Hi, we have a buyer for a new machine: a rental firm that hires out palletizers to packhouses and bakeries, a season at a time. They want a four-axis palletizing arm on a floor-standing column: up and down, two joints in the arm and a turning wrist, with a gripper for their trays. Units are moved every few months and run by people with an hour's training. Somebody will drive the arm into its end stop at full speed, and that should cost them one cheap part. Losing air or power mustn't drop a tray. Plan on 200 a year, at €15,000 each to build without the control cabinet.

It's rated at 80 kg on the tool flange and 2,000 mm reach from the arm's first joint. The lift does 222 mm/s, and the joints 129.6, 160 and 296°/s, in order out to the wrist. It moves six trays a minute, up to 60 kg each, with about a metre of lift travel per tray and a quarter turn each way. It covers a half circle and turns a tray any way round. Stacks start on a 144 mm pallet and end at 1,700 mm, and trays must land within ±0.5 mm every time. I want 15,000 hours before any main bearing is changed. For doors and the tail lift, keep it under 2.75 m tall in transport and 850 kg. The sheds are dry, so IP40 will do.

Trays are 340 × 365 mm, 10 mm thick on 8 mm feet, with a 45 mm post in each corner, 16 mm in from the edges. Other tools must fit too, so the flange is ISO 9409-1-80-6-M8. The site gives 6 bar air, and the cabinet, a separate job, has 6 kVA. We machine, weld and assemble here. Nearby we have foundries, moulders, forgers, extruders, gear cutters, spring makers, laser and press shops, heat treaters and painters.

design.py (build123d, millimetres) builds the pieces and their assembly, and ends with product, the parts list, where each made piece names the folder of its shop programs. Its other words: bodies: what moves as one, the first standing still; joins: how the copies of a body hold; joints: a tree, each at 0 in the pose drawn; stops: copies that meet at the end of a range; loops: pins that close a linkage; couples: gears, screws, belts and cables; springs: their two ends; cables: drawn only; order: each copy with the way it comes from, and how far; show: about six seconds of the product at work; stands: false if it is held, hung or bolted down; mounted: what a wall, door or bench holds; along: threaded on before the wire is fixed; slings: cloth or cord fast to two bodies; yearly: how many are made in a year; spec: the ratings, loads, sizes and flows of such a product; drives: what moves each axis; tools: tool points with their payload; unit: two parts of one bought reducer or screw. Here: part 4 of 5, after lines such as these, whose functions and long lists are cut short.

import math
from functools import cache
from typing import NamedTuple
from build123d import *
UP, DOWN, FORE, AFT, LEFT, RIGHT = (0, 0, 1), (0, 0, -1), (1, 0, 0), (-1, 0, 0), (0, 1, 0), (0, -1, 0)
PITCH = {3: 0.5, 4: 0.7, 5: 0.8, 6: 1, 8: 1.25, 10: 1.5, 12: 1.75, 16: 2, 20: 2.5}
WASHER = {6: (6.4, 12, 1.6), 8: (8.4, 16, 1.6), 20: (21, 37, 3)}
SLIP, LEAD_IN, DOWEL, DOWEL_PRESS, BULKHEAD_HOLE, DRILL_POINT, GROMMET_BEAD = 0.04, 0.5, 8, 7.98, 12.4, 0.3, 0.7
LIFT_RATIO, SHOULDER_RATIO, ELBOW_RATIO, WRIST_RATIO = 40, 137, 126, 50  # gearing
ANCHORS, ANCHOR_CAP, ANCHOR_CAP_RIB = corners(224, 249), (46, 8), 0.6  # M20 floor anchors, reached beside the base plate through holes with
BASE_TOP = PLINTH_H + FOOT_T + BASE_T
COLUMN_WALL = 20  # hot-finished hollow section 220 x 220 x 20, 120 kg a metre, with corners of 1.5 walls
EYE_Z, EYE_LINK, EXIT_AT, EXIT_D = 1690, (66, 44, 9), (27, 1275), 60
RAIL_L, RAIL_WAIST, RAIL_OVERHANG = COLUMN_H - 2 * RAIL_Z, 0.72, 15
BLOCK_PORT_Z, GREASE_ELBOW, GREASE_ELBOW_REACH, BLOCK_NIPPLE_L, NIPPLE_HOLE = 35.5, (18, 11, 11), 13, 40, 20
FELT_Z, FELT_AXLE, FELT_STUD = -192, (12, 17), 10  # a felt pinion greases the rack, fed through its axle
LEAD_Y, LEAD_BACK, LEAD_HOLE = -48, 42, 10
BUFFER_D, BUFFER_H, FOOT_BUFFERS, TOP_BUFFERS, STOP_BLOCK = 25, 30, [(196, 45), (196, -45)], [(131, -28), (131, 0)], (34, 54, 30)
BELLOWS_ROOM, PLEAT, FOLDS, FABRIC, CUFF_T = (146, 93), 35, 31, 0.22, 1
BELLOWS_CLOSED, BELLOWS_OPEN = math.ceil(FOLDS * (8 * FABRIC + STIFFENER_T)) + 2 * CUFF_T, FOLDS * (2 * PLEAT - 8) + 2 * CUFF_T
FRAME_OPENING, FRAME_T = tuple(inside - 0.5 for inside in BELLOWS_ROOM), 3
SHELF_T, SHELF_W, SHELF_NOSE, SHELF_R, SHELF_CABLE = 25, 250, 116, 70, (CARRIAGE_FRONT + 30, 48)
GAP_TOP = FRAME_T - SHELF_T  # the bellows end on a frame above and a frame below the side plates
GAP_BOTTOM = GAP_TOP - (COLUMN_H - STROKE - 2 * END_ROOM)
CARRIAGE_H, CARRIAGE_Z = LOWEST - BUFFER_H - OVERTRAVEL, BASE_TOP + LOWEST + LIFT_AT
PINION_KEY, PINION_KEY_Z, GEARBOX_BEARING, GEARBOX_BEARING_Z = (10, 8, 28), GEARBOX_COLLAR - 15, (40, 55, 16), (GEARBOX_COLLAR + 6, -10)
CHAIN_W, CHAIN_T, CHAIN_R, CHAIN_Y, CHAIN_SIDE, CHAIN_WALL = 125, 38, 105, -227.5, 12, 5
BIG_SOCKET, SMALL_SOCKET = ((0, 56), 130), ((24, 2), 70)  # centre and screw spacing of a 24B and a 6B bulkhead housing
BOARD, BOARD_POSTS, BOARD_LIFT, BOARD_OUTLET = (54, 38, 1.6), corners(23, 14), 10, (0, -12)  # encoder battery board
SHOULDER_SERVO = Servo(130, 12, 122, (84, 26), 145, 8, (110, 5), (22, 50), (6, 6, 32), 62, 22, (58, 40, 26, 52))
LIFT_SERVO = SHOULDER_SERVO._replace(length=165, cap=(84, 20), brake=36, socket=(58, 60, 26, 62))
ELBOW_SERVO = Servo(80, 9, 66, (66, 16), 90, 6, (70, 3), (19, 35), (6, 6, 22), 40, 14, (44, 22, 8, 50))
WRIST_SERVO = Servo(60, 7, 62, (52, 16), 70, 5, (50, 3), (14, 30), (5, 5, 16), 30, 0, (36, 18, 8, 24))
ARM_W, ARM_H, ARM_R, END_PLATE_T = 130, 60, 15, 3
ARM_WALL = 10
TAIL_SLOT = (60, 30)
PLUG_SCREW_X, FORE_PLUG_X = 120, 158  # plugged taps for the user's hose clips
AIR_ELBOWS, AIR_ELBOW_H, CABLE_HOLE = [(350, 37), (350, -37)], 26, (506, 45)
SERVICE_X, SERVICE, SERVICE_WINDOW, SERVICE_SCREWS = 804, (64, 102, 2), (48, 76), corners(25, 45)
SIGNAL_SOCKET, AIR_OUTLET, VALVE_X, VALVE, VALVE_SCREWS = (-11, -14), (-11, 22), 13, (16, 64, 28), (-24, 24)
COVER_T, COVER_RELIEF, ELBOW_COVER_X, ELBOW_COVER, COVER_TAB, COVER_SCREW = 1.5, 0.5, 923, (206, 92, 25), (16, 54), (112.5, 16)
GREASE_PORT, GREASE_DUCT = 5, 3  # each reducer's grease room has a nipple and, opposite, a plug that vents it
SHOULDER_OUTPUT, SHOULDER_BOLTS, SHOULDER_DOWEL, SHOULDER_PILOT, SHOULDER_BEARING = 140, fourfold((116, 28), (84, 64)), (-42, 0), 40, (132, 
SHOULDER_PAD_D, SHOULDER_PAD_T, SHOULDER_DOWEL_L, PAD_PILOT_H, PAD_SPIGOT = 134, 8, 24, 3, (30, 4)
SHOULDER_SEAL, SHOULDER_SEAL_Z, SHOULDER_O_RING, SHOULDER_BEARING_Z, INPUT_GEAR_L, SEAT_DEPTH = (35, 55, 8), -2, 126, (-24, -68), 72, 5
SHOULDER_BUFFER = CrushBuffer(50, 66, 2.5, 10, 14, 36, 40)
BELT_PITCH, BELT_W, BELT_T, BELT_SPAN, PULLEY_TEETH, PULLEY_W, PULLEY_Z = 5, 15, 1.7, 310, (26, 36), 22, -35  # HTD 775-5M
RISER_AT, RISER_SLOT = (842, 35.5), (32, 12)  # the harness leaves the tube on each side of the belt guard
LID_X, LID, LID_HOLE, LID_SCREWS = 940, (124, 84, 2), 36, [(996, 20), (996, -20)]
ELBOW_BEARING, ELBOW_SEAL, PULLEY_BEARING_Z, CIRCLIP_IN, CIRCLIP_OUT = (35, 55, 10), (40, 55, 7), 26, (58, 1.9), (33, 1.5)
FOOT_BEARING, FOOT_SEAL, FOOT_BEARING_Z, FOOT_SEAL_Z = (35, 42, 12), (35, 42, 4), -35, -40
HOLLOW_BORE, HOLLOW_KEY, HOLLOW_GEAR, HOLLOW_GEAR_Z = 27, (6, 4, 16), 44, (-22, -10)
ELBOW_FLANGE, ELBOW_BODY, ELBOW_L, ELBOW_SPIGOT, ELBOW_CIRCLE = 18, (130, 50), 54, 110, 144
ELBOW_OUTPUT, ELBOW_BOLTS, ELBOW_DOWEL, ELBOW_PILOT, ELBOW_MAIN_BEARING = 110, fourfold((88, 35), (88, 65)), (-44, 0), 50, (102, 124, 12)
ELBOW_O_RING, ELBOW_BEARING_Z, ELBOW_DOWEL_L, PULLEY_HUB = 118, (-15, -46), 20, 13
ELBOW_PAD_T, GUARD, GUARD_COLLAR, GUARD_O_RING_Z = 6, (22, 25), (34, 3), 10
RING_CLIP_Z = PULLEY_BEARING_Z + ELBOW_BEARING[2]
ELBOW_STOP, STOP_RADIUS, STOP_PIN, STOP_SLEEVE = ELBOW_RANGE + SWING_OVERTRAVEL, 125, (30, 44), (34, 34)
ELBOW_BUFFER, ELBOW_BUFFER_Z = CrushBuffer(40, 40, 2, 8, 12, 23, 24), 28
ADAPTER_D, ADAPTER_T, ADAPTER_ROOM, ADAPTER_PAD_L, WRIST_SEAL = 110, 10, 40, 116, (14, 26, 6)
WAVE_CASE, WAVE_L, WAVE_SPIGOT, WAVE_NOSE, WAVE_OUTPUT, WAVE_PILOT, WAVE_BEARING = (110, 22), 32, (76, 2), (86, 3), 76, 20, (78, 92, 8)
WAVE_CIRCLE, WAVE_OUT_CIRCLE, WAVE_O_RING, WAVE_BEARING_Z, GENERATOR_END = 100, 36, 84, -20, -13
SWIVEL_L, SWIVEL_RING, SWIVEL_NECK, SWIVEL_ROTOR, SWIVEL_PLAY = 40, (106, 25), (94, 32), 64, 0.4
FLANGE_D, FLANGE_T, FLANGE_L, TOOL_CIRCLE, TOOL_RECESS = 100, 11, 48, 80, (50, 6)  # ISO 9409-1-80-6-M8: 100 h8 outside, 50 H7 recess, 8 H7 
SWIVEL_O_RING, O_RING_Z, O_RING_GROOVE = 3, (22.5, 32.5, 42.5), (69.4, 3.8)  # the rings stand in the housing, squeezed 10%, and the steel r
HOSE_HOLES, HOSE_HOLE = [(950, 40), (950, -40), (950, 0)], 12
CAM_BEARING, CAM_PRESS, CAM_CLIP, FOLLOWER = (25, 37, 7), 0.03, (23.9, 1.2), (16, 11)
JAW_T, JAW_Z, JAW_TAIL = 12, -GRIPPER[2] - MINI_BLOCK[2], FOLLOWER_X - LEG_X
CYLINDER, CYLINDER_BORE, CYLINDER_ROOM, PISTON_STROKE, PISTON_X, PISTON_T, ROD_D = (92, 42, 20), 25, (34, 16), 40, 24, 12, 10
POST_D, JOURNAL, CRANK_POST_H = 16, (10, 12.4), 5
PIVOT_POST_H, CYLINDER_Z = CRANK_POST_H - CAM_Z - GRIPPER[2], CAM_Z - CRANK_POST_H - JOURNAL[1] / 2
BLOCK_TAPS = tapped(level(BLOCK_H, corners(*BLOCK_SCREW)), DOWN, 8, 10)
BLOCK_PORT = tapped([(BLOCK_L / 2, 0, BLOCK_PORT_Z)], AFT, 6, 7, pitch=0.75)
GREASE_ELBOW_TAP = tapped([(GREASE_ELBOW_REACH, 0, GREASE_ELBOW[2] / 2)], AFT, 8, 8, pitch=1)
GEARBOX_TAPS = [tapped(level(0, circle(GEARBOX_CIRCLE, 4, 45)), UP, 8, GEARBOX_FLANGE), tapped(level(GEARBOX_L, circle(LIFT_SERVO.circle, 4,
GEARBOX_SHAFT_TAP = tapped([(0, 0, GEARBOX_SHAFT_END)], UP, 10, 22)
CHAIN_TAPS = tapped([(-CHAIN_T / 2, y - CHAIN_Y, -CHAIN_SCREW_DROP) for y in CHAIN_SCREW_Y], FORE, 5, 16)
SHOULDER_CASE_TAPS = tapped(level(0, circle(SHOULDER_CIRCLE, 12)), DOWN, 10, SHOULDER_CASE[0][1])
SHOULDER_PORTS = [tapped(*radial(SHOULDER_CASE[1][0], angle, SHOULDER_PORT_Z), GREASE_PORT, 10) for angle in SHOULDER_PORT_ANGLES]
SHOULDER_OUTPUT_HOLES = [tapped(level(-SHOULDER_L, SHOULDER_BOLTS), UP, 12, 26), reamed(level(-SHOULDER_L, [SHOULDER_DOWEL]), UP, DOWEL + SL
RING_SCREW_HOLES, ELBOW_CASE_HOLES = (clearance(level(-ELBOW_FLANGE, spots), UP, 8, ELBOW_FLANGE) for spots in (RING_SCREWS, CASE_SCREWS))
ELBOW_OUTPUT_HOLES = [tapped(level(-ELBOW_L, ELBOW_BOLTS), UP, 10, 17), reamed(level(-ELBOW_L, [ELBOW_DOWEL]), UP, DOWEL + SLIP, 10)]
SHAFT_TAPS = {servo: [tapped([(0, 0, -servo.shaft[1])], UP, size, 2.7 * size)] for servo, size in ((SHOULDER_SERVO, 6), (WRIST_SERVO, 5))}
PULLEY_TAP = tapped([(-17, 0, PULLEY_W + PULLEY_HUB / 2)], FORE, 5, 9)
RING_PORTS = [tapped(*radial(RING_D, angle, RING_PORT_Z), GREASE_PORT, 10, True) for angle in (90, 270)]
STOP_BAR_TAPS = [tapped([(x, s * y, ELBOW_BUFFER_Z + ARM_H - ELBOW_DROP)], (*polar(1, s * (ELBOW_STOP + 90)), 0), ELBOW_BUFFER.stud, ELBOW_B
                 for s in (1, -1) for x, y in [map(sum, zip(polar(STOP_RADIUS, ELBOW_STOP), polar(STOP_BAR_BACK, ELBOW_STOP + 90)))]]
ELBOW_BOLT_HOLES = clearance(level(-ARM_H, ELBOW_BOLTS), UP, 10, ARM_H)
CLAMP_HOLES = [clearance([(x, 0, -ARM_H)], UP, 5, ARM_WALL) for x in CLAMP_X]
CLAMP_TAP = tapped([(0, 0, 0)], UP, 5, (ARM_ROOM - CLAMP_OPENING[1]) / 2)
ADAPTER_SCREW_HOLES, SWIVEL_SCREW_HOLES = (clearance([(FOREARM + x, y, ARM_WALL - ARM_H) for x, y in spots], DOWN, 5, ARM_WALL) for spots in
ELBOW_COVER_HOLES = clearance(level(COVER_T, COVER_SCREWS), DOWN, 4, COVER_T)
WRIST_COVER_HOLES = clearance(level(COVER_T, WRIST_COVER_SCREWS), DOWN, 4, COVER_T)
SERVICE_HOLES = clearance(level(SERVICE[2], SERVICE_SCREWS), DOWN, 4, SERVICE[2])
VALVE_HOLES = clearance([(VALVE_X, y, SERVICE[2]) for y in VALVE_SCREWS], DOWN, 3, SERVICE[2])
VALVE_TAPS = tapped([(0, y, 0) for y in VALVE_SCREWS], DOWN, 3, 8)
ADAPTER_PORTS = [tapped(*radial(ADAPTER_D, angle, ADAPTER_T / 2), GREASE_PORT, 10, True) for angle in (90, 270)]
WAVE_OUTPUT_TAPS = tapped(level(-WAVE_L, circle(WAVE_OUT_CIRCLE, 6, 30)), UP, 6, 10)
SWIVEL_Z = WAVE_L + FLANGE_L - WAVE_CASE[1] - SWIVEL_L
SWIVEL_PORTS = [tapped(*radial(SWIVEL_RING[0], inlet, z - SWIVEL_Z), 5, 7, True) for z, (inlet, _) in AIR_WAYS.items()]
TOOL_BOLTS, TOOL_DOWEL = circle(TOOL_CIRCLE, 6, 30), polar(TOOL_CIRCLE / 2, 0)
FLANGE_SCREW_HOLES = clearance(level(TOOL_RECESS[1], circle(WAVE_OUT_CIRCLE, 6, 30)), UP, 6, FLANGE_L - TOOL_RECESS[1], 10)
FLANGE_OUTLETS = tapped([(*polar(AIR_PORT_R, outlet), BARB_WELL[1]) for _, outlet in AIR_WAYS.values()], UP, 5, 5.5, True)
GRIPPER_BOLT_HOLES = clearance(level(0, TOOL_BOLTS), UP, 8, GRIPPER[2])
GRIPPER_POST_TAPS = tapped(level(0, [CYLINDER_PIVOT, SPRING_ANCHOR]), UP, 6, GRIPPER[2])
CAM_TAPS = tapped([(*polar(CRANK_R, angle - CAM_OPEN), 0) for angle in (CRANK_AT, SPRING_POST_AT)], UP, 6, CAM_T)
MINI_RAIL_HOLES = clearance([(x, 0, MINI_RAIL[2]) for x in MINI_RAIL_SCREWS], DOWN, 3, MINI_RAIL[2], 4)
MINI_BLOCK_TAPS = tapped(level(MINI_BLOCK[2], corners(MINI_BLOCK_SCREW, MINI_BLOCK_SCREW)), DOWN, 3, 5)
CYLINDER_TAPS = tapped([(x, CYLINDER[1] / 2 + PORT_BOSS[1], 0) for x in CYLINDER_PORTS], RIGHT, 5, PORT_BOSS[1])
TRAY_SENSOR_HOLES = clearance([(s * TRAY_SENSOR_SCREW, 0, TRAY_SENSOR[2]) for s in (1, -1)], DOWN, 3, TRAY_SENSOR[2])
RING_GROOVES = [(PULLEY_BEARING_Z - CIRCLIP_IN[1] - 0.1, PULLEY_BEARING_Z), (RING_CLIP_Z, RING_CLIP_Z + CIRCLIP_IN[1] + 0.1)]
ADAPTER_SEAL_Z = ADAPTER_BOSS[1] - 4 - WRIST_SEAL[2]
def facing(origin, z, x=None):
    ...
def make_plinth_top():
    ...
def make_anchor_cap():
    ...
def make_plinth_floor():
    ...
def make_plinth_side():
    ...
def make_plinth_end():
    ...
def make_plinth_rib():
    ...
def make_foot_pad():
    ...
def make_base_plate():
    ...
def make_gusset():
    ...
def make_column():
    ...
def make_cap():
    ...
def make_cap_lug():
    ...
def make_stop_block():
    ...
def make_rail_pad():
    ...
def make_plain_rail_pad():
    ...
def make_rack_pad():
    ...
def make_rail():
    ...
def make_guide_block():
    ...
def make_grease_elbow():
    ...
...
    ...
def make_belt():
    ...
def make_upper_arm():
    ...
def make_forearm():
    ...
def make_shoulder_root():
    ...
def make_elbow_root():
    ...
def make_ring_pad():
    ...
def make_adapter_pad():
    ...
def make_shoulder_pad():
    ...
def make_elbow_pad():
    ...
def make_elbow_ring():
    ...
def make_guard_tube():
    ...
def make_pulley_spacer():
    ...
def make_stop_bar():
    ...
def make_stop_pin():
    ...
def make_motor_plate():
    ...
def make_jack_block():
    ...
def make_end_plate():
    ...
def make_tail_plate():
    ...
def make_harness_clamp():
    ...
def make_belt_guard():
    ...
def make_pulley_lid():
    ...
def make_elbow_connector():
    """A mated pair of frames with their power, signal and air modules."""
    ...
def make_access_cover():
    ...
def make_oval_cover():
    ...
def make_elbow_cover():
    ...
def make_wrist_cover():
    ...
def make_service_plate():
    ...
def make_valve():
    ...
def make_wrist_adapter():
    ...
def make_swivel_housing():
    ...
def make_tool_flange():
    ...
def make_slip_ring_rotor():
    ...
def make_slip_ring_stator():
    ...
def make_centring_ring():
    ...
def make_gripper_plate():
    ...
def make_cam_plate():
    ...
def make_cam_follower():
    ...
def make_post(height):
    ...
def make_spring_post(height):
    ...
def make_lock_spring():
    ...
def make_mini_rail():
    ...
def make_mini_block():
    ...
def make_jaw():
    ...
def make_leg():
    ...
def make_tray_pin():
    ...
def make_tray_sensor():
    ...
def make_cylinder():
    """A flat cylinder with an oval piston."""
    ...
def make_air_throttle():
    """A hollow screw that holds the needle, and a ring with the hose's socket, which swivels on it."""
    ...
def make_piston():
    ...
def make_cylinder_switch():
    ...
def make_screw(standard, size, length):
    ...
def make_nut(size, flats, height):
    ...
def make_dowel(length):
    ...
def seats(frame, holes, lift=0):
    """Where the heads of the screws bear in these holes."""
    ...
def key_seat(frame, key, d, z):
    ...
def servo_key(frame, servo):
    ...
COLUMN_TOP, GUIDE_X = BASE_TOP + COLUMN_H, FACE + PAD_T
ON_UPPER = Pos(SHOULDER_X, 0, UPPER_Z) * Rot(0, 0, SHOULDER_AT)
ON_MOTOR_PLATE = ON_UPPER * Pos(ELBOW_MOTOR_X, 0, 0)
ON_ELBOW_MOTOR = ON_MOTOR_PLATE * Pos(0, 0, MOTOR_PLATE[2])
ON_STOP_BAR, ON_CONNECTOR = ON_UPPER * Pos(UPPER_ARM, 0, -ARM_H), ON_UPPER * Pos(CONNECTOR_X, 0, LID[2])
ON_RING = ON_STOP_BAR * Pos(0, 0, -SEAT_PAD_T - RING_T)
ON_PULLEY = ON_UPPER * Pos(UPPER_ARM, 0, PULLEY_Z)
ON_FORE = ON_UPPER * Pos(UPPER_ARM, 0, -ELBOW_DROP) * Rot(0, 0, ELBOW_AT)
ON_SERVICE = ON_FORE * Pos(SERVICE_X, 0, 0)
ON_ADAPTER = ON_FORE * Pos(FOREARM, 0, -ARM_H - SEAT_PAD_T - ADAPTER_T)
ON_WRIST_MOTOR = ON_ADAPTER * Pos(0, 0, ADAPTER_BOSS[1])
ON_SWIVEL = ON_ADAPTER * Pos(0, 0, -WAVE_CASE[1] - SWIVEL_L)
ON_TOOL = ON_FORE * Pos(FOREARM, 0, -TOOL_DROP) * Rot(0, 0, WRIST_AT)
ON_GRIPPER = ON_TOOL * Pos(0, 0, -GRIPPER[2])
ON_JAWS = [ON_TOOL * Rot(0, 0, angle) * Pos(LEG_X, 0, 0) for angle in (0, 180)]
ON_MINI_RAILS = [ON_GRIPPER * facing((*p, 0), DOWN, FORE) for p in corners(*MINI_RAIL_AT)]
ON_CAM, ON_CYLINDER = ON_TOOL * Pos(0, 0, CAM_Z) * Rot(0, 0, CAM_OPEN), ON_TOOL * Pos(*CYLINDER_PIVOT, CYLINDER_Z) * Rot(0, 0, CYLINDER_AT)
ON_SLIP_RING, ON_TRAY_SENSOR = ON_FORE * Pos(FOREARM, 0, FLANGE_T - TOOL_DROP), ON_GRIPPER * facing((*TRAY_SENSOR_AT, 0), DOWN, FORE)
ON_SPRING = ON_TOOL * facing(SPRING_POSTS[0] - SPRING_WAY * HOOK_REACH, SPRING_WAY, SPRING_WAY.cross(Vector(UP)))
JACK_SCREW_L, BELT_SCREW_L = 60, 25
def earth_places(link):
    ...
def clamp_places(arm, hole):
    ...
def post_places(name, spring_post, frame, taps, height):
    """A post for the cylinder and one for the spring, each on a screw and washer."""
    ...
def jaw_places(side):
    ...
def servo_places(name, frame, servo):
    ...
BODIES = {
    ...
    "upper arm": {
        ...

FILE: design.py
        "Grease plug": seats(ON_RING, RING_PORTS[1]),
        "Elbow seal": [ON_RING * Pos(0, 0, RING_GROOVES[0][0] - ELBOW_SEAL[2])],
        "Pulley bearing outer": [ON_RING * Pos(0, 0, PULLEY_BEARING_Z)],
        "Bore circlip": [ON_RING * Pos(0, 0, z) for z in (PULLEY_BEARING_Z - CIRCLIP_IN[1], RING_CLIP_Z)],
        "Elbow reducer case": [ON_RING],
        "Elbow main bearing": [ON_RING * Pos(0, 0, z) for z in ELBOW_BEARING_Z],
        "Elbow O ring": [ON_RING * Pos(0, 0, -0.5)],
        "Elbow case screw": seats(ON_RING, ELBOW_CASE_HOLES),
        "Stop bar": [ON_STOP_BAR],
        "Elbow stop buffer": [p for tap in STOP_BAR_TAPS for p in seats(ON_STOP_BAR, tap)],
        "Elbow cover": [ON_UPPER * Pos(ELBOW_COVER_X, 0, 0)],
        "Elbow cover screw": seats(ON_UPPER * Pos(ELBOW_COVER_X, 0, 0), ELBOW_COVER_HOLES)},
    "elbow rotor": {
        "Elbow rotor": [ON_ELBOW_MOTOR],
        "Elbow motor key": [servo_key(ON_ELBOW_MOTOR, ELBOW_SERVO)],
        "Motor pulley": [ON_MOTOR_PLATE * Pos(0, 0, PULLEY_Z)],
        "Pulley set screw": seats(ON_MOTOR_PLATE * Pos(0, 0, PULLEY_Z), PULLEY_TAP, -1.5)},
    "elbow input": {
        "Elbow input shaft": [ON_RING],
        "Pulley bearing inner": [ON_RING * Pos(0, 0, PULLEY_BEARING_Z)],
        "Pulley spacer": [ON_RING * Pos(0, 0, RING_CLIP_Z)],
        "Pulley key": [key_seat(ON_PULLEY, HOLLOW_KEY, ELBOW_BEARING[0], PULLEY_W / 2)],
        "Driven pulley": [ON_PULLEY],
        "Shaft circlip": [ON_PULLEY * Pos(0, 0, PULLEY_W)]},
    "forearm": {
        "Elbow reducer carrier": [ON_FORE * Pos(0, 0, ELBOW_PAD_T + ELBOW_L)],
        "Foot bearing": [ON_RING * Pos(0, 0, FOOT_BEARING_Z)],
        "Foot seal": [ON_RING * facing((0, 0, FOOT_SEAL_Z + FOOT_SEAL[2]), DOWN)],
        "Guard O ring": [ON_FORE * Pos(0, 0, ELBOW_PAD_T + GUARD_O_RING_Z)],
        "Forearm": [ON_FORE],
        "Elbow root block": [ON_FORE],
        "Adapter pad": [ON_ADAPTER * Pos(0, 0, ADAPTER_T)],
        "Elbow pad": [ON_FORE],
        "Elbow dowel": [ON_FORE * Pos(*ELBOW_DOWEL, (ELBOW_PAD_T - ELBOW_DOWEL_L) / 2)],
        "Guard tube": [ON_FORE * Pos(0, 0, ELBOW_PAD_T)],
        "Elbow bolt": seats(ON_FORE, ELBOW_BOLT_HOLES),
        "Stop pin": [ON_FORE * Pos(STOP_RADIUS, 0, 0)],
        "Elbow buffer": [ON_FORE * Pos(STOP_RADIUS, 0, STOP_PIN[1] - STOP_SLEEVE[1])],
        "Plug screw": [ON_FORE * Pos(FORE_PLUG_X, 0, 0)],
        **earth_places("forearm"),
        **clamp_places(ON_FORE, CLAMP_HOLES[1]),
        "Hose grommet": [ON_FORE * facing((*p, -ARM_H), DOWN, FORE) for p in HOSE_HOLES],
        "Service plate": [ON_SERVICE],
        "Service plate screw": seats(ON_SERVICE, SERVICE_HOLES),
        "Gripper valve": [ON_SERVICE * Pos(VALVE_X, 0, 0)],
        "Valve screw": seats(ON_SERVICE, VALVE_HOLES),
        "Tool signal socket": [ON_SERVICE * Pos(*SIGNAL_SOCKET, SERVICE[2])],
        "Air bulkhead": [ON_SERVICE * Pos(*AIR_OUTLET, SERVICE[2])],
        "Bulkhead nut": [ON_SERVICE * facing((*p, 0), DOWN) for p in (SIGNAL_SOCKET, AIR_OUTLET)],
        "Wrist adapter": [ON_ADAPTER],
        "Adapter screw": seats(ON_FORE, ADAPTER_SCREW_HOLES),
        "Reducer nipple": seats(ON_ADAPTER, ADAPTER_PORTS[0]),
        "Grease plug": seats(ON_ADAPTER, ADAPTER_PORTS[1]),
        "Wrist seal": [ON_ADAPTER * Pos(0, 0, ADAPTER_SEAL_Z)],
        **servo_places("Wrist", ON_WRIST_MOTOR, WRIST_SERVO),
        "Wrist reducer case": [ON_ADAPTER],
        "Crossed roller bearing": [ON_ADAPTER * Pos(0, 0, WAVE_BEARING_Z)],
        "Wrist O ring": [ON_ADAPTER * Pos(0, 0, -0.5)],
        "Swivel housing": [ON_SWIVEL],
        "Swivel O ring": [ON_SWIVEL * Pos(0, 0, z - SWIVEL_Z) for z in O_RING_Z],
        "Swivel screw": seats(ON_FORE, SWIVEL_SCREW_HOLES),
        "Slip ring stator": [ON_SLIP_RING],
        "Swivel inlet": [p for port in SWIVEL_PORTS for p in seats(ON_SWIVEL, port)],
        "Wrist cover": [ON_FORE],
        "Wrist cover screw": seats(ON_FORE, WRIST_COVER_HOLES)},
    "wrist rotor": {
        "Wrist rotor": [ON_WRIST_MOTOR],
        "Wrist motor key": [servo_key(ON_WRIST_MOTOR, WRIST_SERVO)],
        "Wave generator": [ON_ADAPTER],
        "Generator screw": [ON_ADAPTER * facing((0, 0, GENERATOR_END), DOWN)]},
    "tool": {
        "Flexspline": [ON_TOOL * Pos(0, 0, FLANGE_L + WAVE_L)],
        "Tool flange": [ON_TOOL],
        "Slip ring rotor": [ON_TOOL * Pos(0, 0, FLANGE_T)],
        "Flange screw": seats(ON_TOOL, FLANGE_SCREW_HOLES),
        "Hose barb": seats(ON_TOOL, FLANGE_OUTLETS),
        "Tool dowel": [ON_TOOL * Pos(*TOOL_DOWEL, -10)],
        "Centring ring": [ON_TOOL],
        "Cam bearing inner": [ON_CAM],
        "Cam circlip": [ON_CAM * Pos(0, 0, -CAM_CLIP[1])],
        "Gripper plate": [ON_GRIPPER],
        "Gripper bolt": seats(ON_GRIPPER, GRIPPER_BOLT_HOLES),
        "Jaw rail": ON_MINI_RAILS,
        "Jaw rail screw": [p for rail in ON_MINI_RAILS for p in seats(rail, MINI_RAIL_HOLES)],
        "Tray sensor": [ON_TRAY_SENSOR],
        "Tray sensor screw": seats(ON_TRAY_SENSOR, TRAY_SENSOR_HOLES),
        "Lock spring": [ON_SPRING],
        **post_places("Pivot post", "Anchor post", ON_GRIPPER, GRIPPER_POST_TAPS, PIVOT_POST_H)},

    "cam": {"Cam plate": [ON_CAM], "Cam bearing outer": [ON_CAM], **post_places("Crank post", "Spring post", ON_CAM, CAM_TAPS, CRANK_POST_H)},
    "cylinder": {"Cylinder": [ON_CYLINDER], "Cylinder switch": [ON_CYLINDER], "Air throttle": [ON_CYLINDER * facing(p, LEFT, FORE) for p in CYLINDER_TAPS.points]},
    "piston": {"Piston": [ON_CYLINDER]},
    "left jaw": jaw_places(ON_JAWS[0]),
    "right jaw": jaw_places(ON_JAWS[1])}

PLACES, OWNER = {}, {}
for body, pieces in BODIES.items():
    for name, spots in pieces.items():
        for spot in spots:
            PLACES.setdefault(name, []).append(spot)
            OWNER[f"{name}-{len(PLACES[name])}"] = body

# Standard, thread and length. Cap screws are grade 12.9; all but the earth screws get threadlocker, and the air fittings thread sealant
SCREWS = {
    "Base bolt": ("ISO4762", 20, 60), "Cap screw": ("ISO4762", 6, 30), "Rail screw": ("ISO4762", 8, 35), "Rack screw": ("ISO4762", 8, 35), "Switch screw": ("ISO4762", 3, 12),
    "End frame screw": ("ISO10642", 3, 8), "Earth screw": ("ISO7380", 5, 8), "Blanking screw": ("ISO7380", 8, 8), "Fixed bracket screw": ("ISO4762", 8, 16),
    "Entry frame screw": ("ISO7380", 4, 16), "Chain screw": ("ISO4762", 5, 16), "Panel screw": ("ISO7380", 5, 10), "Socket screw": ("ISO4762", 4, 8),
    "Hatch screw": ("ISO7380", 4, 6), "Board screw": ("ISO7380", 3, 6), "Block screw": ("ISO4762", 8, 40), "Carriage frame screw": ("ISO10642", 4, 10),
    "Grease plug": ("ISO7380", 5, 8), "Adjusting plate screw": ("ISO4762", 8, 25), "Jack screw": ("ISO4026", 8, JACK_SCREW_L), "Gearbox screw": ("ISO10642", 8, 20),
    "Lift motor screw": ("ISO4762", 8, 25), "Shoulder case screw": ("ISO4762", 10, 25), "Shoulder motor screw": ("ISO4762", 8, 25), "Moving bracket screw": ("ISO4762", 6, 12),
    "Pinion screw": ("ISO7380", 10, 20), "Input gear screw": ("ISO4762", 6, 35), "Shoulder bolt": ("ISO4762", 12, 90), "Access screw": ("ISO7380", 4, 8),
    "End plate screw": ("ISO4762", 4, 10), "Plug screw": ("ISO7380", 6, 8), "Oval cover screw": ("ISO7380", 4, 8), "Motor plate screw": ("ISO4762", 8, 20),
    "Belt screw": ("ISO4762", 5, BELT_SCREW_L), "Belt guard screw": ("ISO7380", 3, 16), "Lid screw": ("ISO7380", 4, 8), "Connector screw": ("ISO4762", 4, 16),
    "Elbow motor screw": ("ISO4762", 6, 16), "Elbow case screw": ("ISO4762", 8, 30), "Elbow ring screw": ("ISO4762", 8, 45),
    "Clamp screw": ("ISO7380", 5, 16), "Elbow cover screw": ("ISO7380", 4, 8), "Pulley set screw": ("ISO4026", 5, 6), "Elbow bolt": ("ISO4762", 10, 80), "Service plate screw": ("ISO7380", 4, 8),
    "Valve screw": ("ISO7380", 3, 8), "Adapter screw": ("ISO4762", 5, 20), "Wrist motor screw": ("ISO4762", 5, 16), "Swivel screw": ("ISO4762", 5, 55), "Wrist cover screw": ("ISO7380", 4, 8),
    "Generator screw": ("ISO4762", 5, 16), "Flange screw": ("ISO4762", 6, 40), "Gripper bolt": ("ISO7380", 8, 20), "Jaw rail screw": ("ISO4762", 3, 12), "Tray sensor screw": ("ISO4762", 3, 25),
    "Pivot post screw": ("ISO4762", 6, 45), "Crank post screw": ("ISO4762", 6, 25), "Jaw screw": ("ISO4762", 3, 12), "Leg screw": ("ISO4762", 6, 16), "Tray pin screw": ("ISO4762", 6, 20)}


def placed(name, piece=None):
    piece = make_screw(*SCREWS[name]) if piece is None else piece
    return [spot * piece for spot in PLACES[name]]


if __name__ == "__main__":
    assembly = Compound(children=[
        *placed("Plinth floor", make_plinth_floor()),  # Plinth floor
        *placed("Plinth side", make_plinth_side()),  # Plinth side
        *placed("Plinth end", make_plinth_end()),  # Plinth end
        *placed("Plinth rib", make_plinth_rib()),  # Plinth rib
        *placed("Plinth top", make_plinth_top()),  # Plinth top
        *placed("Anchor cap", make_anchor_cap()),  # Anchor cap
        *placed("Foot pad", make_foot_pad()),  # Foot pad
        *placed("Base plate", make_base_plate()),  # Base plate
        *placed("Base washer", make_ring(*WASHER[20])),  # Base washer
        *placed("Base bolt"),  # Base bolt
        *placed("Column", make_column()),  # Column
        *placed("Gusset", make_gusset()),  # Gusset
        *placed("Cap", make_cap()),  # Cap
        *placed("Cap lug", make_cap_lug()),  # Cap lug
        *placed("Cap screw"),  # Cap screw
        *placed("Stop block", make_stop_block()),  # Stop block
        *placed("Rail pad", make_rail_pad()),  # Rail pad
        *placed("Plain rail pad", make_plain_rail_pad()),  # Plain rail pad
        *placed("Rack pad", make_rack_pad()),  # Rack pad
        *placed("Rail", make_rail()),  # Rail
        *placed("Rail screw"),  # Rail screw
        *placed("Rack", make_rack()),  # Rack
        *placed("Rack screw"),  # Rack screw
        *placed("Rack dowel", make_dowel(40)),  # Rack dowel
        *placed("Limit switch", make_limit_switch()),  # Limit switch
        *placed("Switch screw"),  # Switch screw
        *placed("Lead grommet", make_grommet(LEAD_HOLE, LEAD_HOLE, COLUMN_WALL)),  # Lead grommet
        *placed("Lift buffer", make_buffer(BUFFER_D, BUFFER_H, 8, 12)),  # Lift buffer
        *placed("End frame", make_end_frame()),  # End frame
        *placed("End frame screw"),  # End frame screw
        *placed("Earth lug", make_earth_lug()),  # Earth lug
        *placed("Earth screw"),  # Earth screw
        *placed("Eye bolt", make_eye_bolt()),  # Eye bolt
        *placed("Blanking screw"),  # Blanking screw
        *placed("Column grommet", make_grommet(EXIT_D, EXIT_D, COLUMN_WALL)),  # Column grommet
        *placed("Fixed bracket", make_fixed_bracket()),  # Fixed bracket
        *placed("Fixed bracket screw"),  # Fixed bracket screw
        *placed("Entry frame", make_entry_frame()),  # Entry frame
        *placed("Entry frame screw"),  # Entry frame screw
        *placed("Spare gland", make_fitting(12, 12, 17, 18)),  # Spare gland
        *placed("Fixed chain end", make_chain_end(False)),  # Fixed chain end
        *placed("Cable chain", make_cable_chain()),  # Cable chain
        *placed("Chain screw"),  # Chain screw
        *placed("Connector panel", make_panel()),  # Connector panel
        *placed("Panel screw"),  # Panel screw
        *placed("Power socket", make_panel_socket(BIG_SOCKET[1], 12, True)),  # Power socket
        *placed("Signal socket", make_panel_socket(SMALL_SOCKET[1], 6, False)),  # Signal socket
        *placed("Socket screw"),  # Socket screw
        *placed("Air bulkhead", make_fitting(12, 12, 17, 14, 4)),  # Air bulkhead
        *placed("Bulkhead nut", make_nut(12, 18, 6)),  # Bulkhead nut
        *placed("Battery hatch", make_hatch()),  # Battery hatch
        *placed("Hatch screw"),  # Hatch screw
        *placed("Standoff", make_ring(3, 4.2, BOARD_LIFT)),  # Standoff
        *placed("Battery board", make_battery_board()),  # Battery board
        *placed("Board screw"),  # Board screw
        *placed("Guide block", make_guide_block()),  # Guide block
        *placed("Grease elbow", make_grease_elbow()),  # Grease elbow
        *placed("Block nipple", make_fitting(8, 6, 10, BLOCK_NIPPLE_L)),  # Block nipple
        *placed("Carriage plate", make_carriage_plate()),  # Carriage plate
        *placed("Block pad", make_block_pad()),  # Block pad
        *placed("Plain block pad", make_plain_block_pad()),  # Plain block pad
        *placed("Side plate", make_side_plate()),  # Side plate
        *placed("Shoulder plate", make_shoulder_plate()),  # Shoulder plate
        *placed("Stop lug", make_stop_lug()),  # Stop lug
        *placed("Buffer seat", make_buffer_seat()),  # Buffer seat
        *placed("Sight block", make_sight_block()),  # Sight block
        *placed("Block screw"),  # Block screw
        *placed("Carriage grommet", make_grommet(SHELF_CABLE[1], SHELF_CABLE[1], SHELF_T)),  # Carriage grommet
        *placed("Carriage frame", make_carriage_frame()),  # Carriage frame
        *placed("Carriage frame screw"),  # Carriage frame screw
        *placed("Lower bellows", make_bellows(CARRIAGE_Z + GAP_BOTTOM - BASE_TOP - FRAME_T)),  # Lower bellows
        *placed("Upper bellows", make_bellows(COLUMN_TOP - FRAME_T - CARRIAGE_Z - GAP_TOP)),  # Upper bellows
        *placed("Felt axle", make_felt_axle()),  # Felt axle
        *placed("Felt pinion", make_felt_pinion()),  # Felt pinion
        *placed("Grease nipple", make_fitting(10, 8, 22, 12)),  # Grease nipple
        *placed("Grease plug"),  # Grease plug
        *placed("Port plug", make_port_plug()),  # Port plug
        *placed("Reducer nipple", make_fitting(GREASE_PORT, 5, 7, 10)),  # Reducer nipple
        *placed("Shoulder buffer", make_crush_buffer(SHOULDER_BUFFER)),  # Shoulder buffer
        *placed("Adjusting plate", make_adjusting_plate()),  # Adjusting plate
        *placed("Slot washer", make_ring(*WASHER[8])),  # Slot washer
        *placed("Adjusting plate screw"),  # Adjusting plate screw
        *placed("Jack screw"),  # Jack screw
        *placed("Jack nut", make_nut(8, 13, 6.8)),  # Jack nut
        *placed("Gearbox housing", make_gearbox_housing()),  # Gearbox housing
        *placed("Gearbox bearing", make_ring(*GEARBOX_BEARING)),  # Gearbox bearing
        *placed("Gearbox screw"),  # Gearbox screw
        *placed("Lift stator", make_stator(LIFT_SERVO)),  # Lift stator
        *placed("Lift motor bearing", make_motor_bearing(LIFT_SERVO)),  # Lift motor bearing
        *placed("Lift encoder", make_encoder(LIFT_SERVO)),  # Lift encoder
        *placed("Lift brake", make_brake(LIFT_SERVO)),  # Lift brake
        *placed("Lift motor screw"),  # Lift motor screw
        *placed("Lift power plug", make_plug(24)),  # Lift power plug
        *placed("Lift encoder plug", make_plug(18)),  # Lift encoder plug
        *placed("Shoulder reducer case", make_shoulder_case()),  # Shoulder reducer case
        *placed("Shoulder main bearing", make_ring(*SHOULDER_BEARING)),  # Shoulder main bearing
        *placed("Shoulder O ring", make_o_ring(SHOULDER_O_RING)),  # Shoulder O ring
        *placed("Shoulder case screw"),  # Shoulder case screw
        *placed("Shoulder seal", make_lip_seal(*SHOULDER_SEAL)),  # Shoulder seal
        *placed("Shoulder stator", make_stator(SHOULDER_SERVO)),  # Shoulder stator
        *placed("Shoulder motor bearing", make_motor_bearing(SHOULDER_SERVO)),  # Shoulder motor bearing
        *placed("Shoulder encoder", make_encoder(SHOULDER_SERVO)),  # Shoulder encoder
        *placed("Shoulder brake", make_brake(SHOULDER_SERVO)),  # Shoulder brake
        *placed("Shoulder motor screw"),  # Shoulder motor screw
        *placed("Shoulder power plug", make_plug(24)),  # Shoulder power plug
        *placed("Shoulder encoder plug", make_plug(18)),  # Shoulder encoder plug
        *placed("Moving bracket", make_moving_bracket()),  # Moving bracket
        *placed("Moving bracket screw"),  # Moving bracket screw
        *placed("Moving chain end", make_chain_end(True)),  # Moving chain end
        *placed("Gearbox output", make_gearbox_output()),  # Gearbox output
        *placed("Pinion key", make_key(PINION_KEY)),  # Pinion key
        *placed("Pinion", make_pinion()),  # Pinion
        *placed("End washer", make_end_washer()),  # End washer
        *placed("Pinion screw"),  # Pinion screw
        *placed("Lift rotor", make_rotor(LIFT_SERVO)),  # Lift rotor
        *placed("Motor key", make_key(LIFT_SERVO.key)),  # Motor key
        *placed("Gearbox input", make_gearbox_input()),  # Gearbox input
        *placed("Shoulder rotor", make_rotor(SHOULDER_SERVO)),  # Shoulder rotor
        *placed("Shoulder input gear", make_input_gear()),  # Shoulder input gear
        *placed("Input gear screw"),  # Input gear screw
        *placed("Shoulder reducer carrier", make_shoulder_carrier()),  # Shoulder reducer carrier
        *placed("Upper arm", make_upper_arm()),  # Upper arm
        *placed("Shoulder root block", make_shoulder_root()),  # Shoulder root block
        *placed("Ring pad", make_ring_pad()),  # Ring pad
        *placed("Shoulder pad", make_shoulder_pad()),  # Shoulder pad
        *placed("Shoulder dowel", make_dowel(SHOULDER_DOWEL_L)),  # Shoulder dowel
        *placed("Shoulder bolt"),  # Shoulder bolt
        *placed("Access cover", make_access_cover()),  # Access cover
        *placed("Access screw"),  # Access screw
        *placed("Harness clamp", make_harness_clamp()),  # Harness clamp
        *placed("Clamp screw"),  # Clamp screw
        *placed("Tail plate", make_tail_plate()),  # Tail plate
        *placed("Tail grommet", make_grommet(*TAIL_SLOT, END_PLATE_T)),  # Tail grommet
        *placed("End plate", make_end_plate()),  # End plate
        *placed("End plate screw"),  # End plate screw
        *placed("Plug screw"),  # Plug screw
        *placed("Oval cover", make_oval_cover()),  # Oval cover
        *placed("Oval cover screw"),  # Oval cover screw
        *placed("Air elbow", make_air_elbow()),  # Air elbow
        *placed("Arm grommet", make_grommet(CABLE_HOLE[1], CABLE_HOLE[1], ARM_WALL)),  # Arm grommet
        *placed("Motor plate", make_motor_plate()),  # Motor plate
        *placed("Motor plate screw"),  # Motor plate screw
        *placed("Jack block", make_jack_block()),  # Jack block
        *placed("Belt screw"),  # Belt screw
        *placed("Belt nut", make_nut(5, 8, 4.7)),  # Belt nut
        *placed("Elbow stator", make_stator(ELBOW_SERVO)),  # Elbow stator
        *placed("Elbow motor bearing", make_motor_bearing(ELBOW_SERVO)),  # Elbow motor bearing
        *placed("Elbow encoder", make_encoder(ELBOW_SERVO)),  # Elbow encoder
        *placed("Elbow brake", make_brake(ELBOW_SERVO)),  # Elbow brake
        *placed("Elbow motor screw"),  # Elbow motor screw
        *placed("Elbow power plug", make_plug(16)),  # Elbow power plug
        *placed("Elbow encoder plug", make_plug(14)),  # Elbow encoder plug
        *placed("Belt", make_belt()),  # Belt
        *placed("Belt guard", make_belt_guard()),  # Belt guard
        *placed("Belt guard screw"),  # Belt guard screw
        *placed("Riser grommet", make_grommet(*RISER_SLOT, ARM_WALL)),  # Riser grommet
        *placed("Pulley lid", make_pulley_lid()),  # Pulley lid
        *placed("Lid screw"),  # Lid screw
        *placed("Lid grommet", make_grommet(LID_HOLE, LID_HOLE, LID[2])),  # Lid grommet
        *placed("Elbow connector", make_elbow_connector()),  # Elbow connector
        *placed("Connector screw"),  # Connector screw
        *placed("Elbow ring", make_elbow_ring()),  # Elbow ring
        *placed("Elbow ring screw"),  # Elbow ring screw
        *placed("Elbow seal", make_lip_seal(*ELBOW_SEAL)),  # Elbow seal
        *placed("Pulley bearing outer", make_bearing_ring(ELBOW_BEARING, True)),  # Pulley bearing outer
        *placed("Bore circlip", make_circlip(51.5, *CIRCLIP_IN)),  # Bore circlip
        *placed("Elbow reducer case", make_elbow_case()),  # Elbow reducer case
        *placed("Elbow main bearing", make_ring(*ELBOW_MAIN_BEARING)),  # Elbow main bearing
        *placed("Elbow O ring", make_o_ring(ELBOW_O_RING)),  # Elbow O ring
        *placed("Elbow case screw"),  # Elbow case screw
        *placed("Stop bar", make_stop_bar()),  # Stop bar
        *placed("Elbow stop buffer", make_crush_buffer(ELBOW_BUFFER)),  # Elbow stop buffer
        *placed("Elbow cover", make_elbow_cover()),  # Elbow cover
        *placed("Elbow cover screw"),  # Elbow cover screw
        *placed("Elbow rotor", make_rotor(ELBOW_SERVO)),  # Elbow rotor
        *placed("Elbow motor key", make_key(ELBOW_SERVO.key)),  # Elbow motor key
        *placed("Motor pulley", make_pulley(PULLEY_TEETH[0], ELBOW_SERVO.shaft[0], ELBOW_SERVO.key, PULLEY_HUB)),  # Motor pulley
        *placed("Pulley set screw"),  # Pulley set screw
        *placed("Elbow input shaft", make_hollow_shaft()),  # Elbow input shaft
        *placed("Pulley bearing inner", make_bearing_ring(ELBOW_BEARING, False)),  # Pulley bearing inner
        *placed("Pulley spacer", make_pulley_spacer()),  # Pulley spacer
        *placed("Pulley key", make_key(HOLLOW_KEY)),  # Pulley key
        *placed("Driven pulley", make_pulley(PULLEY_TEETH[1], ELBOW_BEARING[0], HOLLOW_KEY, 0)),  # Driven pulley
        *placed("Shaft circlip", make_circlip(CIRCLIP_OUT[0], 40, CIRCLIP_OUT[1])),  # Shaft circlip
        *placed("Elbow reducer carrier", make_elbow_carrier()),  # Elbow reducer carrier
        *placed("Foot bearing", make_ring(FOOT_BEARING[0] + SLIP, *FOOT_BEARING[1:])),  # Foot bearing
        *placed("Foot seal", make_lip_seal(*FOOT_SEAL)),  # Foot seal
        *placed("Guard O ring", make_o_ring(GUARD[1])),  # Guard O ring
        *placed("Forearm", make_forearm()),  # Forearm
        *placed("Elbow root block", make_elbow_root()),  # Elbow root block
        *placed("Adapter pad", make_adapter_pad()),  # Adapter pad
        *placed("Elbow pad", make_elbow_pad()),  # Elbow pad
        *placed("Elbow dowel", make_dowel(ELBOW_DOWEL_L)),  # Elbow dowel
        *placed("Guard tube", make_guard_tube()),  # Guard tube
        *placed("Elbow bolt"),  # Elbow bolt
        *placed("Stop pin", make_stop_pin()),  # Stop pin
        *placed("Elbow buffer", make_ring(STOP_PIN[0], *STOP_SLEEVE)),  # Elbow buffer
        *placed("Hose grommet", make_grommet(HOSE_HOLE, HOSE_HOLE, ARM_WALL)),  # Hose grommet
        *placed("Service plate", make_service_plate()),  # Service plate
        *placed("Service plate screw"),  # Service plate screw
        *placed("Gripper valve", make_valve()),  # Gripper valve
        *placed("Valve screw"),  # Valve screw
        *placed("Tool signal socket", make_fitting(12, 12, 18, 14)),  # Tool signal socket
        *placed("Wrist adapter", make_wrist_adapter()),  # Wrist adapter
        *placed("Adapter screw"),  # Adapter screw
        *placed("Wrist seal", make_lip_seal(*WRIST_SEAL)),  # Wrist seal
        *placed("Wrist stator", make_stator(WRIST_SERVO)),  # Wrist stator
        *placed("Wrist motor bearing", make_motor_bearing(WRIST_SERVO)),  # Wrist motor bearing
        *placed("Wrist encoder", make_encoder(WRIST_SERVO)),  # Wrist encoder
        *placed("Wrist motor screw"),  # Wrist motor screw
        *placed("Wrist power plug", make_plug(16)),  # Wrist power plug
        *placed("Wrist encoder plug", make_plug(14)),  # Wrist encoder plug
        *placed("Wrist reducer case", make_wave_case()),  # Wrist reducer case
        *placed("Crossed roller bearing", make_ring(*WAVE_BEARING)),  # Crossed roller bearing
        *placed("Wrist O ring", make_o_ring(WAVE_O_RING)),  # Wrist O ring
        *placed("Swivel housing", make_swivel_housing()),  # Swivel housing
        *placed("Swivel screw"),  # Swivel screw
        *placed("Swivel inlet", make_fitting(5, 5, 10, 14, 2.5)),  # Swivel inlet
        *placed("Wrist cover", make_wrist_cover()),  # Wrist cover
        *placed("Wrist cover screw"),  # Wrist cover screw
        *placed("Wrist rotor", make_rotor(WRIST_SERVO)),  # Wrist rotor
        *placed("Wrist motor key", make_key(WRIST_SERVO.key)),  # Wrist motor key
        *placed("Wave generator", make_wave_generator()),  # Wave generator
        *placed("Generator screw"),  # Generator screw
        *placed("Flexspline", make_flexspline()),  # Flexspline
        *placed("Tool flange", make_tool_flange()),  # Tool flange
        *placed("Swivel O ring", make_o_ring(SWIVEL_ROTOR, SWIVEL_O_RING)),  # Swivel O ring
        *placed("Slip ring stator", make_slip_ring_stator()),  # Slip ring stator
        *placed("Slip ring rotor", make_slip_ring_rotor()),  # Slip ring rotor
        *placed("Flange screw"),  # Flange screw
        *placed("Hose barb", make_fitting(5, 4, 7, 10, 2)),  # Hose barb
        *placed("Tool dowel", make_dowel(20)),  # Tool dowel
        *placed("Centring ring", make_centring_ring()),  # Centring ring
        *placed("Gripper plate", make_gripper_plate()),  # Gripper plate
        *placed("Gripper bolt"),  # Gripper bolt
        *placed("Jaw rail", make_mini_rail()),  # Jaw rail
        *placed("Jaw rail screw"),  # Jaw rail screw
        *placed("Tray sensor", make_tray_sensor()),  # Tray sensor
        *placed("Tray sensor screw"),  # Tray sensor screw
        *placed("Cam plate", make_cam_plate()),  # Cam plate
        *placed("Cam bearing outer", make_bearing_ring(CAM_BEARING, True)),  # Cam bearing outer
        *placed("Cam bearing inner", make_bearing_ring(CAM_BEARING, False)),  # Cam bearing inner
        *placed("Cam circlip", make_circlip(CAM_CLIP[0], 30, CAM_CLIP[1])),  # Cam circlip
        *placed("Pivot post", make_post(PIVOT_POST_H)),  # Pivot post
        *placed("Crank post", make_post(CRANK_POST_H)),  # Crank post
        *placed("Anchor post", make_spring_post(PIVOT_POST_H)),  # Anchor post
        *placed("Spring post", make_spring_post(CRANK_POST_H)),  # Spring post
        *placed("Post washer", make_ring(*WASHER[6])),  # Post washer
        *placed("Pivot post screw"),  # Pivot post screw
        *placed("Crank post screw"),  # Crank post screw
        *placed("Lock spring", make_lock_spring()),  # Lock spring
        *placed("Cylinder", make_cylinder()),  # Cylinder
        *placed("Cylinder switch", make_cylinder_switch()),  # Cylinder switch
        *placed("Air throttle", make_air_throttle()),  # Air throttle
        *placed("Piston", make_piston()),  # Piston
        *placed("Jaw", make_jaw()),  # Jaw
        *placed("Jaw screw"),  # Jaw screw
        *placed("Cam follower", make_cam_follower()),  # Cam follower
        *placed("Leg", make_leg()),  # Leg
        *placed("Jaw block", make_mini_block()),  # Jaw block
        *placed("Leg screw"),  # Leg screw
        *placed("Tray pin", make_tray_pin()),  # Tray pin
        *placed("Tray pin screw"),  # Tray pin screw
    ])

# ---- The product
YELLOW, BLUE, WHITE, BLACK, DARK = "#f5ea00 paint", "#2f55e8 paint", "white paint", "black paint", "#3b3442 paint"
S235, S355, SHEET, ALUMINIUM = "mild steel S235", "structural steel S355", "steel DC01", "aluminium 6061-T6"
MADE = {
    **dict.fromkeys(["Plinth floor", "Plinth side", "Plinth end", "Plinth rib", "Plinth top"], (S235, BLUE)),
    **dict.fromkeys(["Foot pad", "Base plate", "Gusset", "Cap", "Cap lug", "Stop block", "Rail pad", "Plain rail pad", "Rack pad", "Block pad", "Plain block pad", "Stop lug", "Stop bar",
                     "Ring pad", "Adapter pad", "Sight block", "Adjusting plate", "Jack block", "Fixed bracket", "Moving bracket", "Tail plate", "End plate"], (S235, YELLOW)),
    **dict.fromkeys(["Column", "Carriage plate", "Side plate", "Buffer seat", "Shoulder plate", "Upper arm", "Forearm", "Shoulder root block", "Elbow root block", "Shoulder pad", "Elbow ring", "Elbow pad", "Stop pin"], (S355, YELLOW)),
    **dict.fromkeys(["Elbow cover", "Wrist cover", "Access cover"], (SHEET, YELLOW)),
    **dict.fromkeys(["Connector panel", "Battery hatch", "Service plate", "Motor plate", "Carriage frame"], (S235, WHITE)),
    **dict.fromkeys(["Oval cover", "End washer", "Belt guard", "Pulley lid"], (S235, "zinc steel")),
    **dict.fromkeys(["Pulley spacer", "Centring ring", "Pivot post", "Crank post", "Anchor post", "Spring post", "Tray pin"], ("steel C45", "zinc steel")),
    **dict.fromkeys(["Gripper plate", "Jaw", "Leg"], (ALUMINIUM, WHITE)),
    "End frame": (S235, BLACK), "Wrist adapter": (S355, BLACK), "Swivel housing": (ALUMINIUM, "#1e1e20 paint"), "Tool flange": ("steel C45", "blackened steel"),
    "Cam plate": ("wear steel 450 HB", "blackened steel"), "Lock spring": ("stainless steel 304", "steel"),
    "Guard tube": ("acetal (POM)", "white plastic"), "Battery board": ("FR4", "green plastic")}


def threads(*kinds):
    return [{"male": False, "d": h.d, "pitch": h.pitch, "from": list(p), "to": list(Vector(p) + Vector(h.way) * h.depth)} for h in kinds for p in h.points]


def stud(d, length, pitch=None, z=0):
    return [{"male": True, "d": d, "pitch": pitch or PITCH[d], "from": [0, 0, z], "to": [0, 0, z - length]}]


def bought(name, finish, grams=None, screwed=(), material="steel"):
    return {"bought": name, "finish": finish, "material": material, **({"grams": grams} if grams else {}), **({"threads": screwed} if screwed else {})}


def servo_pieces(name, servo, rating, grams, holds=0):
    power, encoder = (threads(socket) for socket in servo_sockets(servo))
    apart = servo is SHOULDER_SERVO
    unit = f"AC servo motor {rating}, {servo.side} flange, PTC thermal protector read by its multi-turn absolute encoder" + f", 24 V holding brake {holds} N m" * bool(servo.brake)
    return {f"{name} stator": bought(unit, BLACK, grams[0], power + encoder * (not apart)), f"{name} rotor": bought(unit, "steel", grams[1], threads(*SHAFT_TAPS.get(servo, []))),
            f"{name} encoder": bought(unit, BLACK, grams[2], encoder * apart), **({f"{name} brake": bought(unit, "steel", grams[3])} if servo.brake else {}),
            f"{name} motor bearing": bought(unit, "steel"), f"{name} power plug": bought("keyed round power plug, 6 poles, 16 A", "black plastic", 40, stud(12, 7, 1), "PA6"),
            f"{name} encoder plug": bought("keyed round encoder plug, 7 poles", "black plastic", 20, stud(12, 7, 1), "PA6")}


GEARBOX = f"planetary gearbox, size 110, two stages, {LIFT_RATIO}:1, 230 N m rated, 360 N m peak"
SHOULDER_REDUCER = f"cycloidal reducer, size 125, {SHOULDER_RATIO}:1, 1,225 N m rated, 3,062 N m peak, main bearings for 3,430 N m, and twice that in a stop"
ELBOW_REDUCER = f"hollow-shaft cycloidal reducer, size 42, {ELBOW_RATIO}:1, 412 N m rated, 1,030 N m peak, main bearings for 1,660 N m, and twice that in a stop"
WRIST_REDUCER = f"strain wave reducer, size 25, {WRIST_RATIO}:1, 39 N m rated, 98 N m peak, with a crossed roller bearing for 258 N m"
AIR_CYLINDER = f"flat air cylinder, bore {CYLINDER_BORE}, stroke {PISTON_STROKE}, double acting, 6 bar, with bushed eyes and a two-point position switch, 24 V"
PULLEY_BEARING, CAM_BALL_BEARING = "ball bearing 6907-2RS, 35 x 55 x 10", "ball bearing 6805-2RS, 25 x 37 x 7"
GREASING_PINION = "felt greasing pinion, module 3, 20 teeth, on its drilled axle with an M10 x 1 stud"
PANCAKE = f"flat slip ring, bore {SWIVEL_ROTOR}, 5 ways, 24 V 1 A, with an axial rotor lead"
BOUGHT = {
    **{name: {"bought": f"{standard} M{size}x{length}"} for name, (standard, size, length) in SCREWS.items()},
    "Base bolt": {"bought": "{} M{}x{}".format(*SCREWS["Base bolt"]), "finish": "zinc steel"},
    **{name: {"bought": standard} for name, standard in {
        "Base washer": "ISO7089 M20", "Slot washer": "ISO7089 M8", "Post washer": "ISO7089 M6", "Jack nut": "ISO4032 M8", "Belt nut": "ISO4032 M5", "Bulkhead nut": "ISO4035 M12x1.5",
        "Rack dowel": "ISO2338 8x40", "Shoulder dowel": f"ISO2338 8x{SHOULDER_DOWEL_L}", "Elbow dowel": f"ISO2338 8x{ELBOW_DOWEL_L}", "Tool dowel": "ISO2338 8x20", "Standoff": f"STANDOFF M3x{BOARD_LIFT}",
        "Shoulder O ring": f"ORING {SHOULDER_O_RING}x2", "Elbow O ring": f"ORING {ELBOW_O_RING}x2", "Guard O ring": f"ORING {GUARD[1]}x2", "Wrist O ring": f"ORING {WAVE_O_RING}x2",
        "Swivel O ring": f"ORING {SWIVEL_ROTOR}x{SWIVEL_O_RING}"}.items()},
    **servo_pieces("Lift", LIFT_SERVO, "1.5 kW, 4.8 N m, 3000 rpm", (7200, 2200, 400, 850), 8),
    **servo_pieces("Shoulder", SHOULDER_SERVO, "1.5 kW, 4.8 N m, 3000 rpm, short frame", (5900, 1800, 400, 500), 12),
    **servo_pieces("Elbow", ELBOW_SERVO, "750 W, 2.4 N m, 3000 rpm rated and 6000 at most", (1950, 600, 200, 130), 3.2),
    **servo_pieces("Wrist", WRIST_SERVO, "400 W, 1.27 N m, 3000 rpm", (850, 300, 100)),
    "Anchor cap": bought(f"soft flush plug for a {ANCHOR_CAP[0]} hole", "#2f55e8 rubber", material="rubber EPDM"),
    "Rail": bought(f"profile rail RGR30 for rollers, {RAIL_L} long, hardened and ground", "steel", 10140),
    "Guide block": bought("linear roller bearing block RGH30HA, C 48.1 kN for 100 km, preloaded and sealed", "steel", 1160, threads(BLOCK_TAPS, BLOCK_PORT)),
    "Grease elbow": bought("grease elbow, M6 x 0.75 outside and M8 x 1 inside", "brass", 14, stud(6, 5, 0.75) + threads(GREASE_ELBOW_TAP), "brass"),
    "Block nipple": bought(f"long grease nipple M8 x 1, {BLOCK_NIPPLE_L} long", "zinc steel", 20, stud(8, 6, 1)),
    "Port plug": bought("hexagon screw plug DIN 7604 M16 x 1.5", "zinc steel", 30, stud(16, 8, 1.5)),
    "Rack": bought("rack, module 3, 29 x 29 x 1998, hardened and ground", "blackened steel", 11200),
    "Pinion": bought("spur pinion, module 3, 20 teeth, hardened and ground, bore 32 with keyway", "blackened steel", 480),
    "Felt pinion": bought(GREASING_PINION, "grey fabric", 25, material="felt"),
    "Felt axle": bought(GREASING_PINION, "steel", 70, stud(10, FELT_STUD, 1, FELT_STUD)),
    "Limit switch": bought("inductive limit switch 40 x 10 x 9, range 4 mm, 24 V, normally closed", "black plastic", 20, material="PA6"),
    "Lift buffer": bought("polyurethane buffer 25 x 30, M8 stud 12 long", "black rubber", 28, stud(8, 12), "TPU"),
    **{name: bought(f"crush buffer for one emergency stop, aluminium tube {b.d} x {b.length}, {b.force} kN over {b.stroke} mm, {b.force * b.stroke} J, M{b.stud} stud {b.stud_l} long", "aluminium", grams,
                    stud(b.stud, b.stud_l), "aluminium") for name, b, grams in (("Shoulder buffer", SHOULDER_BUFFER, 100), ("Elbow stop buffer", ELBOW_BUFFER, 48))},
    "Elbow buffer": bought("polyurethane buffer sleeve {} x {} x {}".format(STOP_PIN[0], *STOP_SLEEVE), "grey plastic", 10, material="TPU"),
    **{f"{side} bellows": bought(f"pleated guide bellows, coated fabric {FABRIC}, {FOLDS} folds {PLEAT} deep with stiffeners and guide tabs, {BELLOWS_CLOSED} closed and {BELLOWS_OPEN} open, {side.lower()}",
                                 "black fabric", 1100, material="fabric") for side in ("Lower", "Upper")},
    "Cable chain": bought(f"cable chain 101 x 28, R {CHAIN_R}, in a smooth sewn fabric dust sleeve", "black fabric", 2300, material="fabric"),
    "Fixed chain end": bought("cable chain end link 101 x 28, open, with tie comb and M5 inserts", "#2a262c plastic", 70, threads(CHAIN_TAPS), "PA6-GF30"),
    "Moving chain end": bought("cable chain end link 101 x 28, side outlet, with tie comb and M5 inserts", "#2a262c plastic", 170, threads(CHAIN_TAPS), "PA6-GF30"),
    "Eye bolt": bought("swivel lifting point M16 with an oval link, 1 t in any direction", "zinc steel", 280, stud(16, 27)),
    **{name: bought(f"cable grommet for a {hole} hole", "black rubber", material="rubber EPDM") for name, hole in {
        "Column grommet": EXIT_D, "Lead grommet": LEAD_HOLE, "Carriage grommet": SHELF_CABLE[1], "Arm grommet": CABLE_HOLE[1], "Lid grommet": LID_HOLE, "Hose grommet": HOSE_HOLE}.items()},
    **{name: bought("oval cable grommet {} x {}".format(*slot), "black rubber", material="rubber EPDM") for name, slot in (("Tail grommet", TAIL_SLOT), ("Riser grommet", RISER_SLOT))},
    "Elbow connector": bought("low modular connector pair: 5 power poles 250 V 16 A, 16 signal poles and two 6 mm air ways", "grey plastic", 90, material="PA6"),
    "Harness clamp": bought("hinged cable clamp with rubber insert, for a 48 x 26 bundle, M5 insert", "black plastic", 22, threads(CLAMP_TAP), "PA6"),
    "Earth lug": bought("serrated crimp ring lug M5, for two 2.5 mm2 earth wires", "nickel", 2, material="copper"),
    "Entry frame": bought("cable entry frame 105 x 100, for the user's lines", "white plastic", 60, material="PA6"),
    "Spare gland": bought("cable gland M12 x 1.5, plugged", "nickel", 18, stud(12, 12, 1.5), "brass"),
    "Power socket": bought("heavy-duty connector 24B, bulkhead housing with two end levers and a 24-pole insert, 16 A 500 V", "aluminium", 330, material="aluminium"),
    "Signal socket": bought("heavy-duty connector 6B, bulkhead housing with two 25-pole modules, 4 A 50 V", "aluminium", 170, material="aluminium"),

    "Air bulkhead": bought("push-in bulkhead union for 6 mm hose, M12 x 1.5", "nickel", 20, stud(12, 12, 1.5), "brass"),
    "Tool signal socket": bought("round panel socket, 4 poles, M12 x 1.5", "black plastic", 15, stud(12, 12, 1.5), "brass"),
    "Air elbow": bought("push-in bulkhead elbow for 6 mm hose, M12 x 1.5", "nickel", 35, stud(12, 16, 1.5), "brass"),
    "Swivel inlet": bought("push-in fitting for 6 mm hose, M5", "nickel", 5, stud(5, 5), "brass"),
    "Air throttle": bought("one-way throttle elbow, meter-out, push-in for 4 mm hose, M5", "nickel", 8, stud(5, 4), "brass"),
    "Hose barb": bought("barb for 4 mm hose, M5", "nickel", 2, stud(5, 4), "brass"),
    "Grease nipple": bought("grease nipple M10 x 1 with dust cap", "zinc steel", 25, stud(10, 8, 1)),
    "Reducer nipple": bought("grease nipple M5", "zinc steel", 3, stud(GREASE_PORT, 5)),
    "Gripper valve": bought("5/2 solenoid valve, 24 V 1 W, two coils, 7 bar", "aluminium", 70, threads(VALVE_TAPS), "aluminium"),
    "Gearbox housing": bought(GEARBOX, BLACK, 5200, threads(*GEARBOX_TAPS)),
    "Gearbox output": bought(GEARBOX, "steel", 2100, threads(GEARBOX_SHAFT_TAP)),
    "Gearbox input": bought(GEARBOX, "steel", 400),
    "Gearbox bearing": bought(GEARBOX, "steel", 110),
    "Shoulder reducer case": bought(SHOULDER_REDUCER, DARK, 6300, threads(SHOULDER_CASE_TAPS, *SHOULDER_PORTS)),
    "Shoulder main bearing": bought(SHOULDER_REDUCER, "steel", 850),
    "Shoulder reducer carrier": bought(SHOULDER_REDUCER, "blackened steel", 6400, threads(SHOULDER_OUTPUT_HOLES[0])),
    "Shoulder input gear": bought(SHOULDER_REDUCER, "steel", 280),
    "Elbow reducer case": bought(ELBOW_REDUCER, "#26232b paint", 1800),
    "Elbow main bearing": bought(ELBOW_REDUCER, "steel", 350),
    "Elbow reducer carrier": bought(ELBOW_REDUCER, "blackened steel", 2750, threads(ELBOW_OUTPUT_HOLES[0])),
    "Elbow input shaft": bought(ELBOW_REDUCER, "steel", 460),
    "Wrist reducer case": bought(WRIST_REDUCER, "blackened steel", 750),
    "Crossed roller bearing": bought(WRIST_REDUCER, "steel", 115),
    "Flexspline": bought(WRIST_REDUCER, "steel", 520, threads(WAVE_OUTPUT_TAPS)),
    "Wave generator": bought(WRIST_REDUCER, "steel", 230),
    "Slip ring stator": bought(PANCAKE, "black plastic", 30, material="PA6-GF30"),
    "Slip ring rotor": bought(PANCAKE, "black plastic", 25, material="PA6-GF30"),
    **{name: bought("shaft seal DIN 3760 {} x {} x {}".format(*seal), "black rubber", material="rubber NBR") for name, seal in {
        "Shoulder seal": SHOULDER_SEAL, "Elbow seal": ELBOW_SEAL, "Wrist seal": WRIST_SEAL}.items()},
    "Pulley bearing outer": bought(PULLEY_BEARING, "steel", 48),
    "Pulley bearing inner": bought(PULLEY_BEARING, "steel", 28),
    "Foot bearing": bought("drawn cup needle roller bearing HK 3512, 35 x 42 x 12", "steel", 27),
    "Foot seal": bought("sealing ring G 35 x 42 x 4, for a drawn cup", "black rubber", material="rubber NBR"),
    "Cam bearing outer": bought(CAM_BALL_BEARING, "steel", 14),
    "Cam bearing inner": bought(CAM_BALL_BEARING, "steel", 8),
    "Cam circlip": {**bought("circlip DIN 471 25 x 1.2", "blackened steel", material="spring steel"), "flexible": True},
    "Bore circlip": {**bought("spiral retaining ring without lugs, for the DIN 472 groove of a 55 bore, 1.9 thick", "blackened steel", material="spring steel"), "flexible": True},
    "Shaft circlip": {**bought("circlip DIN 471 35 x 1.5", "blackened steel", material="spring steel"), "flexible": True},
    "Motor pulley": bought("timing pulley HTD 5M, 26 teeth, for a 15 belt, bore 19 with keyway", "aluminium", 70, threads(PULLEY_TAP), "aluminium"),
    "Driven pulley": bought("timing pulley HTD 5M, 36 teeth, for a 15 belt, bore 35 with keyway", "aluminium", 90, material="aluminium"),
    "Belt": bought("toothed belt HTD 775-5M-15", "black rubber", 45, material="rubber CR"),
    **{name: bought("parallel key DIN 6885 A {} x {} x {}".format(*key), "steel") for name, key in {
        "Pinion key": PINION_KEY, "Motor key": LIFT_SERVO.key, "Elbow motor key": ELBOW_SERVO.key, "Pulley key": HOLLOW_KEY, "Wrist motor key": WRIST_SERVO.key}.items()},
    "Jaw rail": bought("miniature rail MGN15, 95 long, hardened and ground", "steel", 100),
    "Jaw block": bought("miniature linear ball bearing block MGN15H", "steel", 90, threads(MINI_BLOCK_TAPS)),
    "Cam follower": bought("needle roller cam follower 16 x 11, sealed, M6 stud", "steel", 18, stud(6, JAW_T - 2)),
    "Tray sensor": bought("photoelectric sensor with background suppression, range 100 mm, 24 V", "black plastic", 15, material="ABS"),
    "Cylinder": bought(AIR_CYLINDER, "aluminium", 170, threads(CYLINDER_TAPS), "aluminium"),
    "Cylinder switch": bought(AIR_CYLINDER, "black plastic", 8, material="PA6"),
    "Piston": bought(AIR_CYLINDER, "steel", 110)}


def copies(name, body=None):
    return [c for c in (f"{name}-{k + 1}" for k in range(len(PLACES[name]))) if body in (None, OWNER[c])]


def joined(how, host, *names):
    return [[c, host, how] for name in names for c in (copies(name) if name in PLACES else [name])]


def point(frame, x=0, y=0, z=0):
    return (frame * Pos(x, y, z)).position


def heading(frame, way):
    return point(frame, *way) - frame.position


def numbers(vector, digits=3):
    return [round(v, digits) for v in vector]
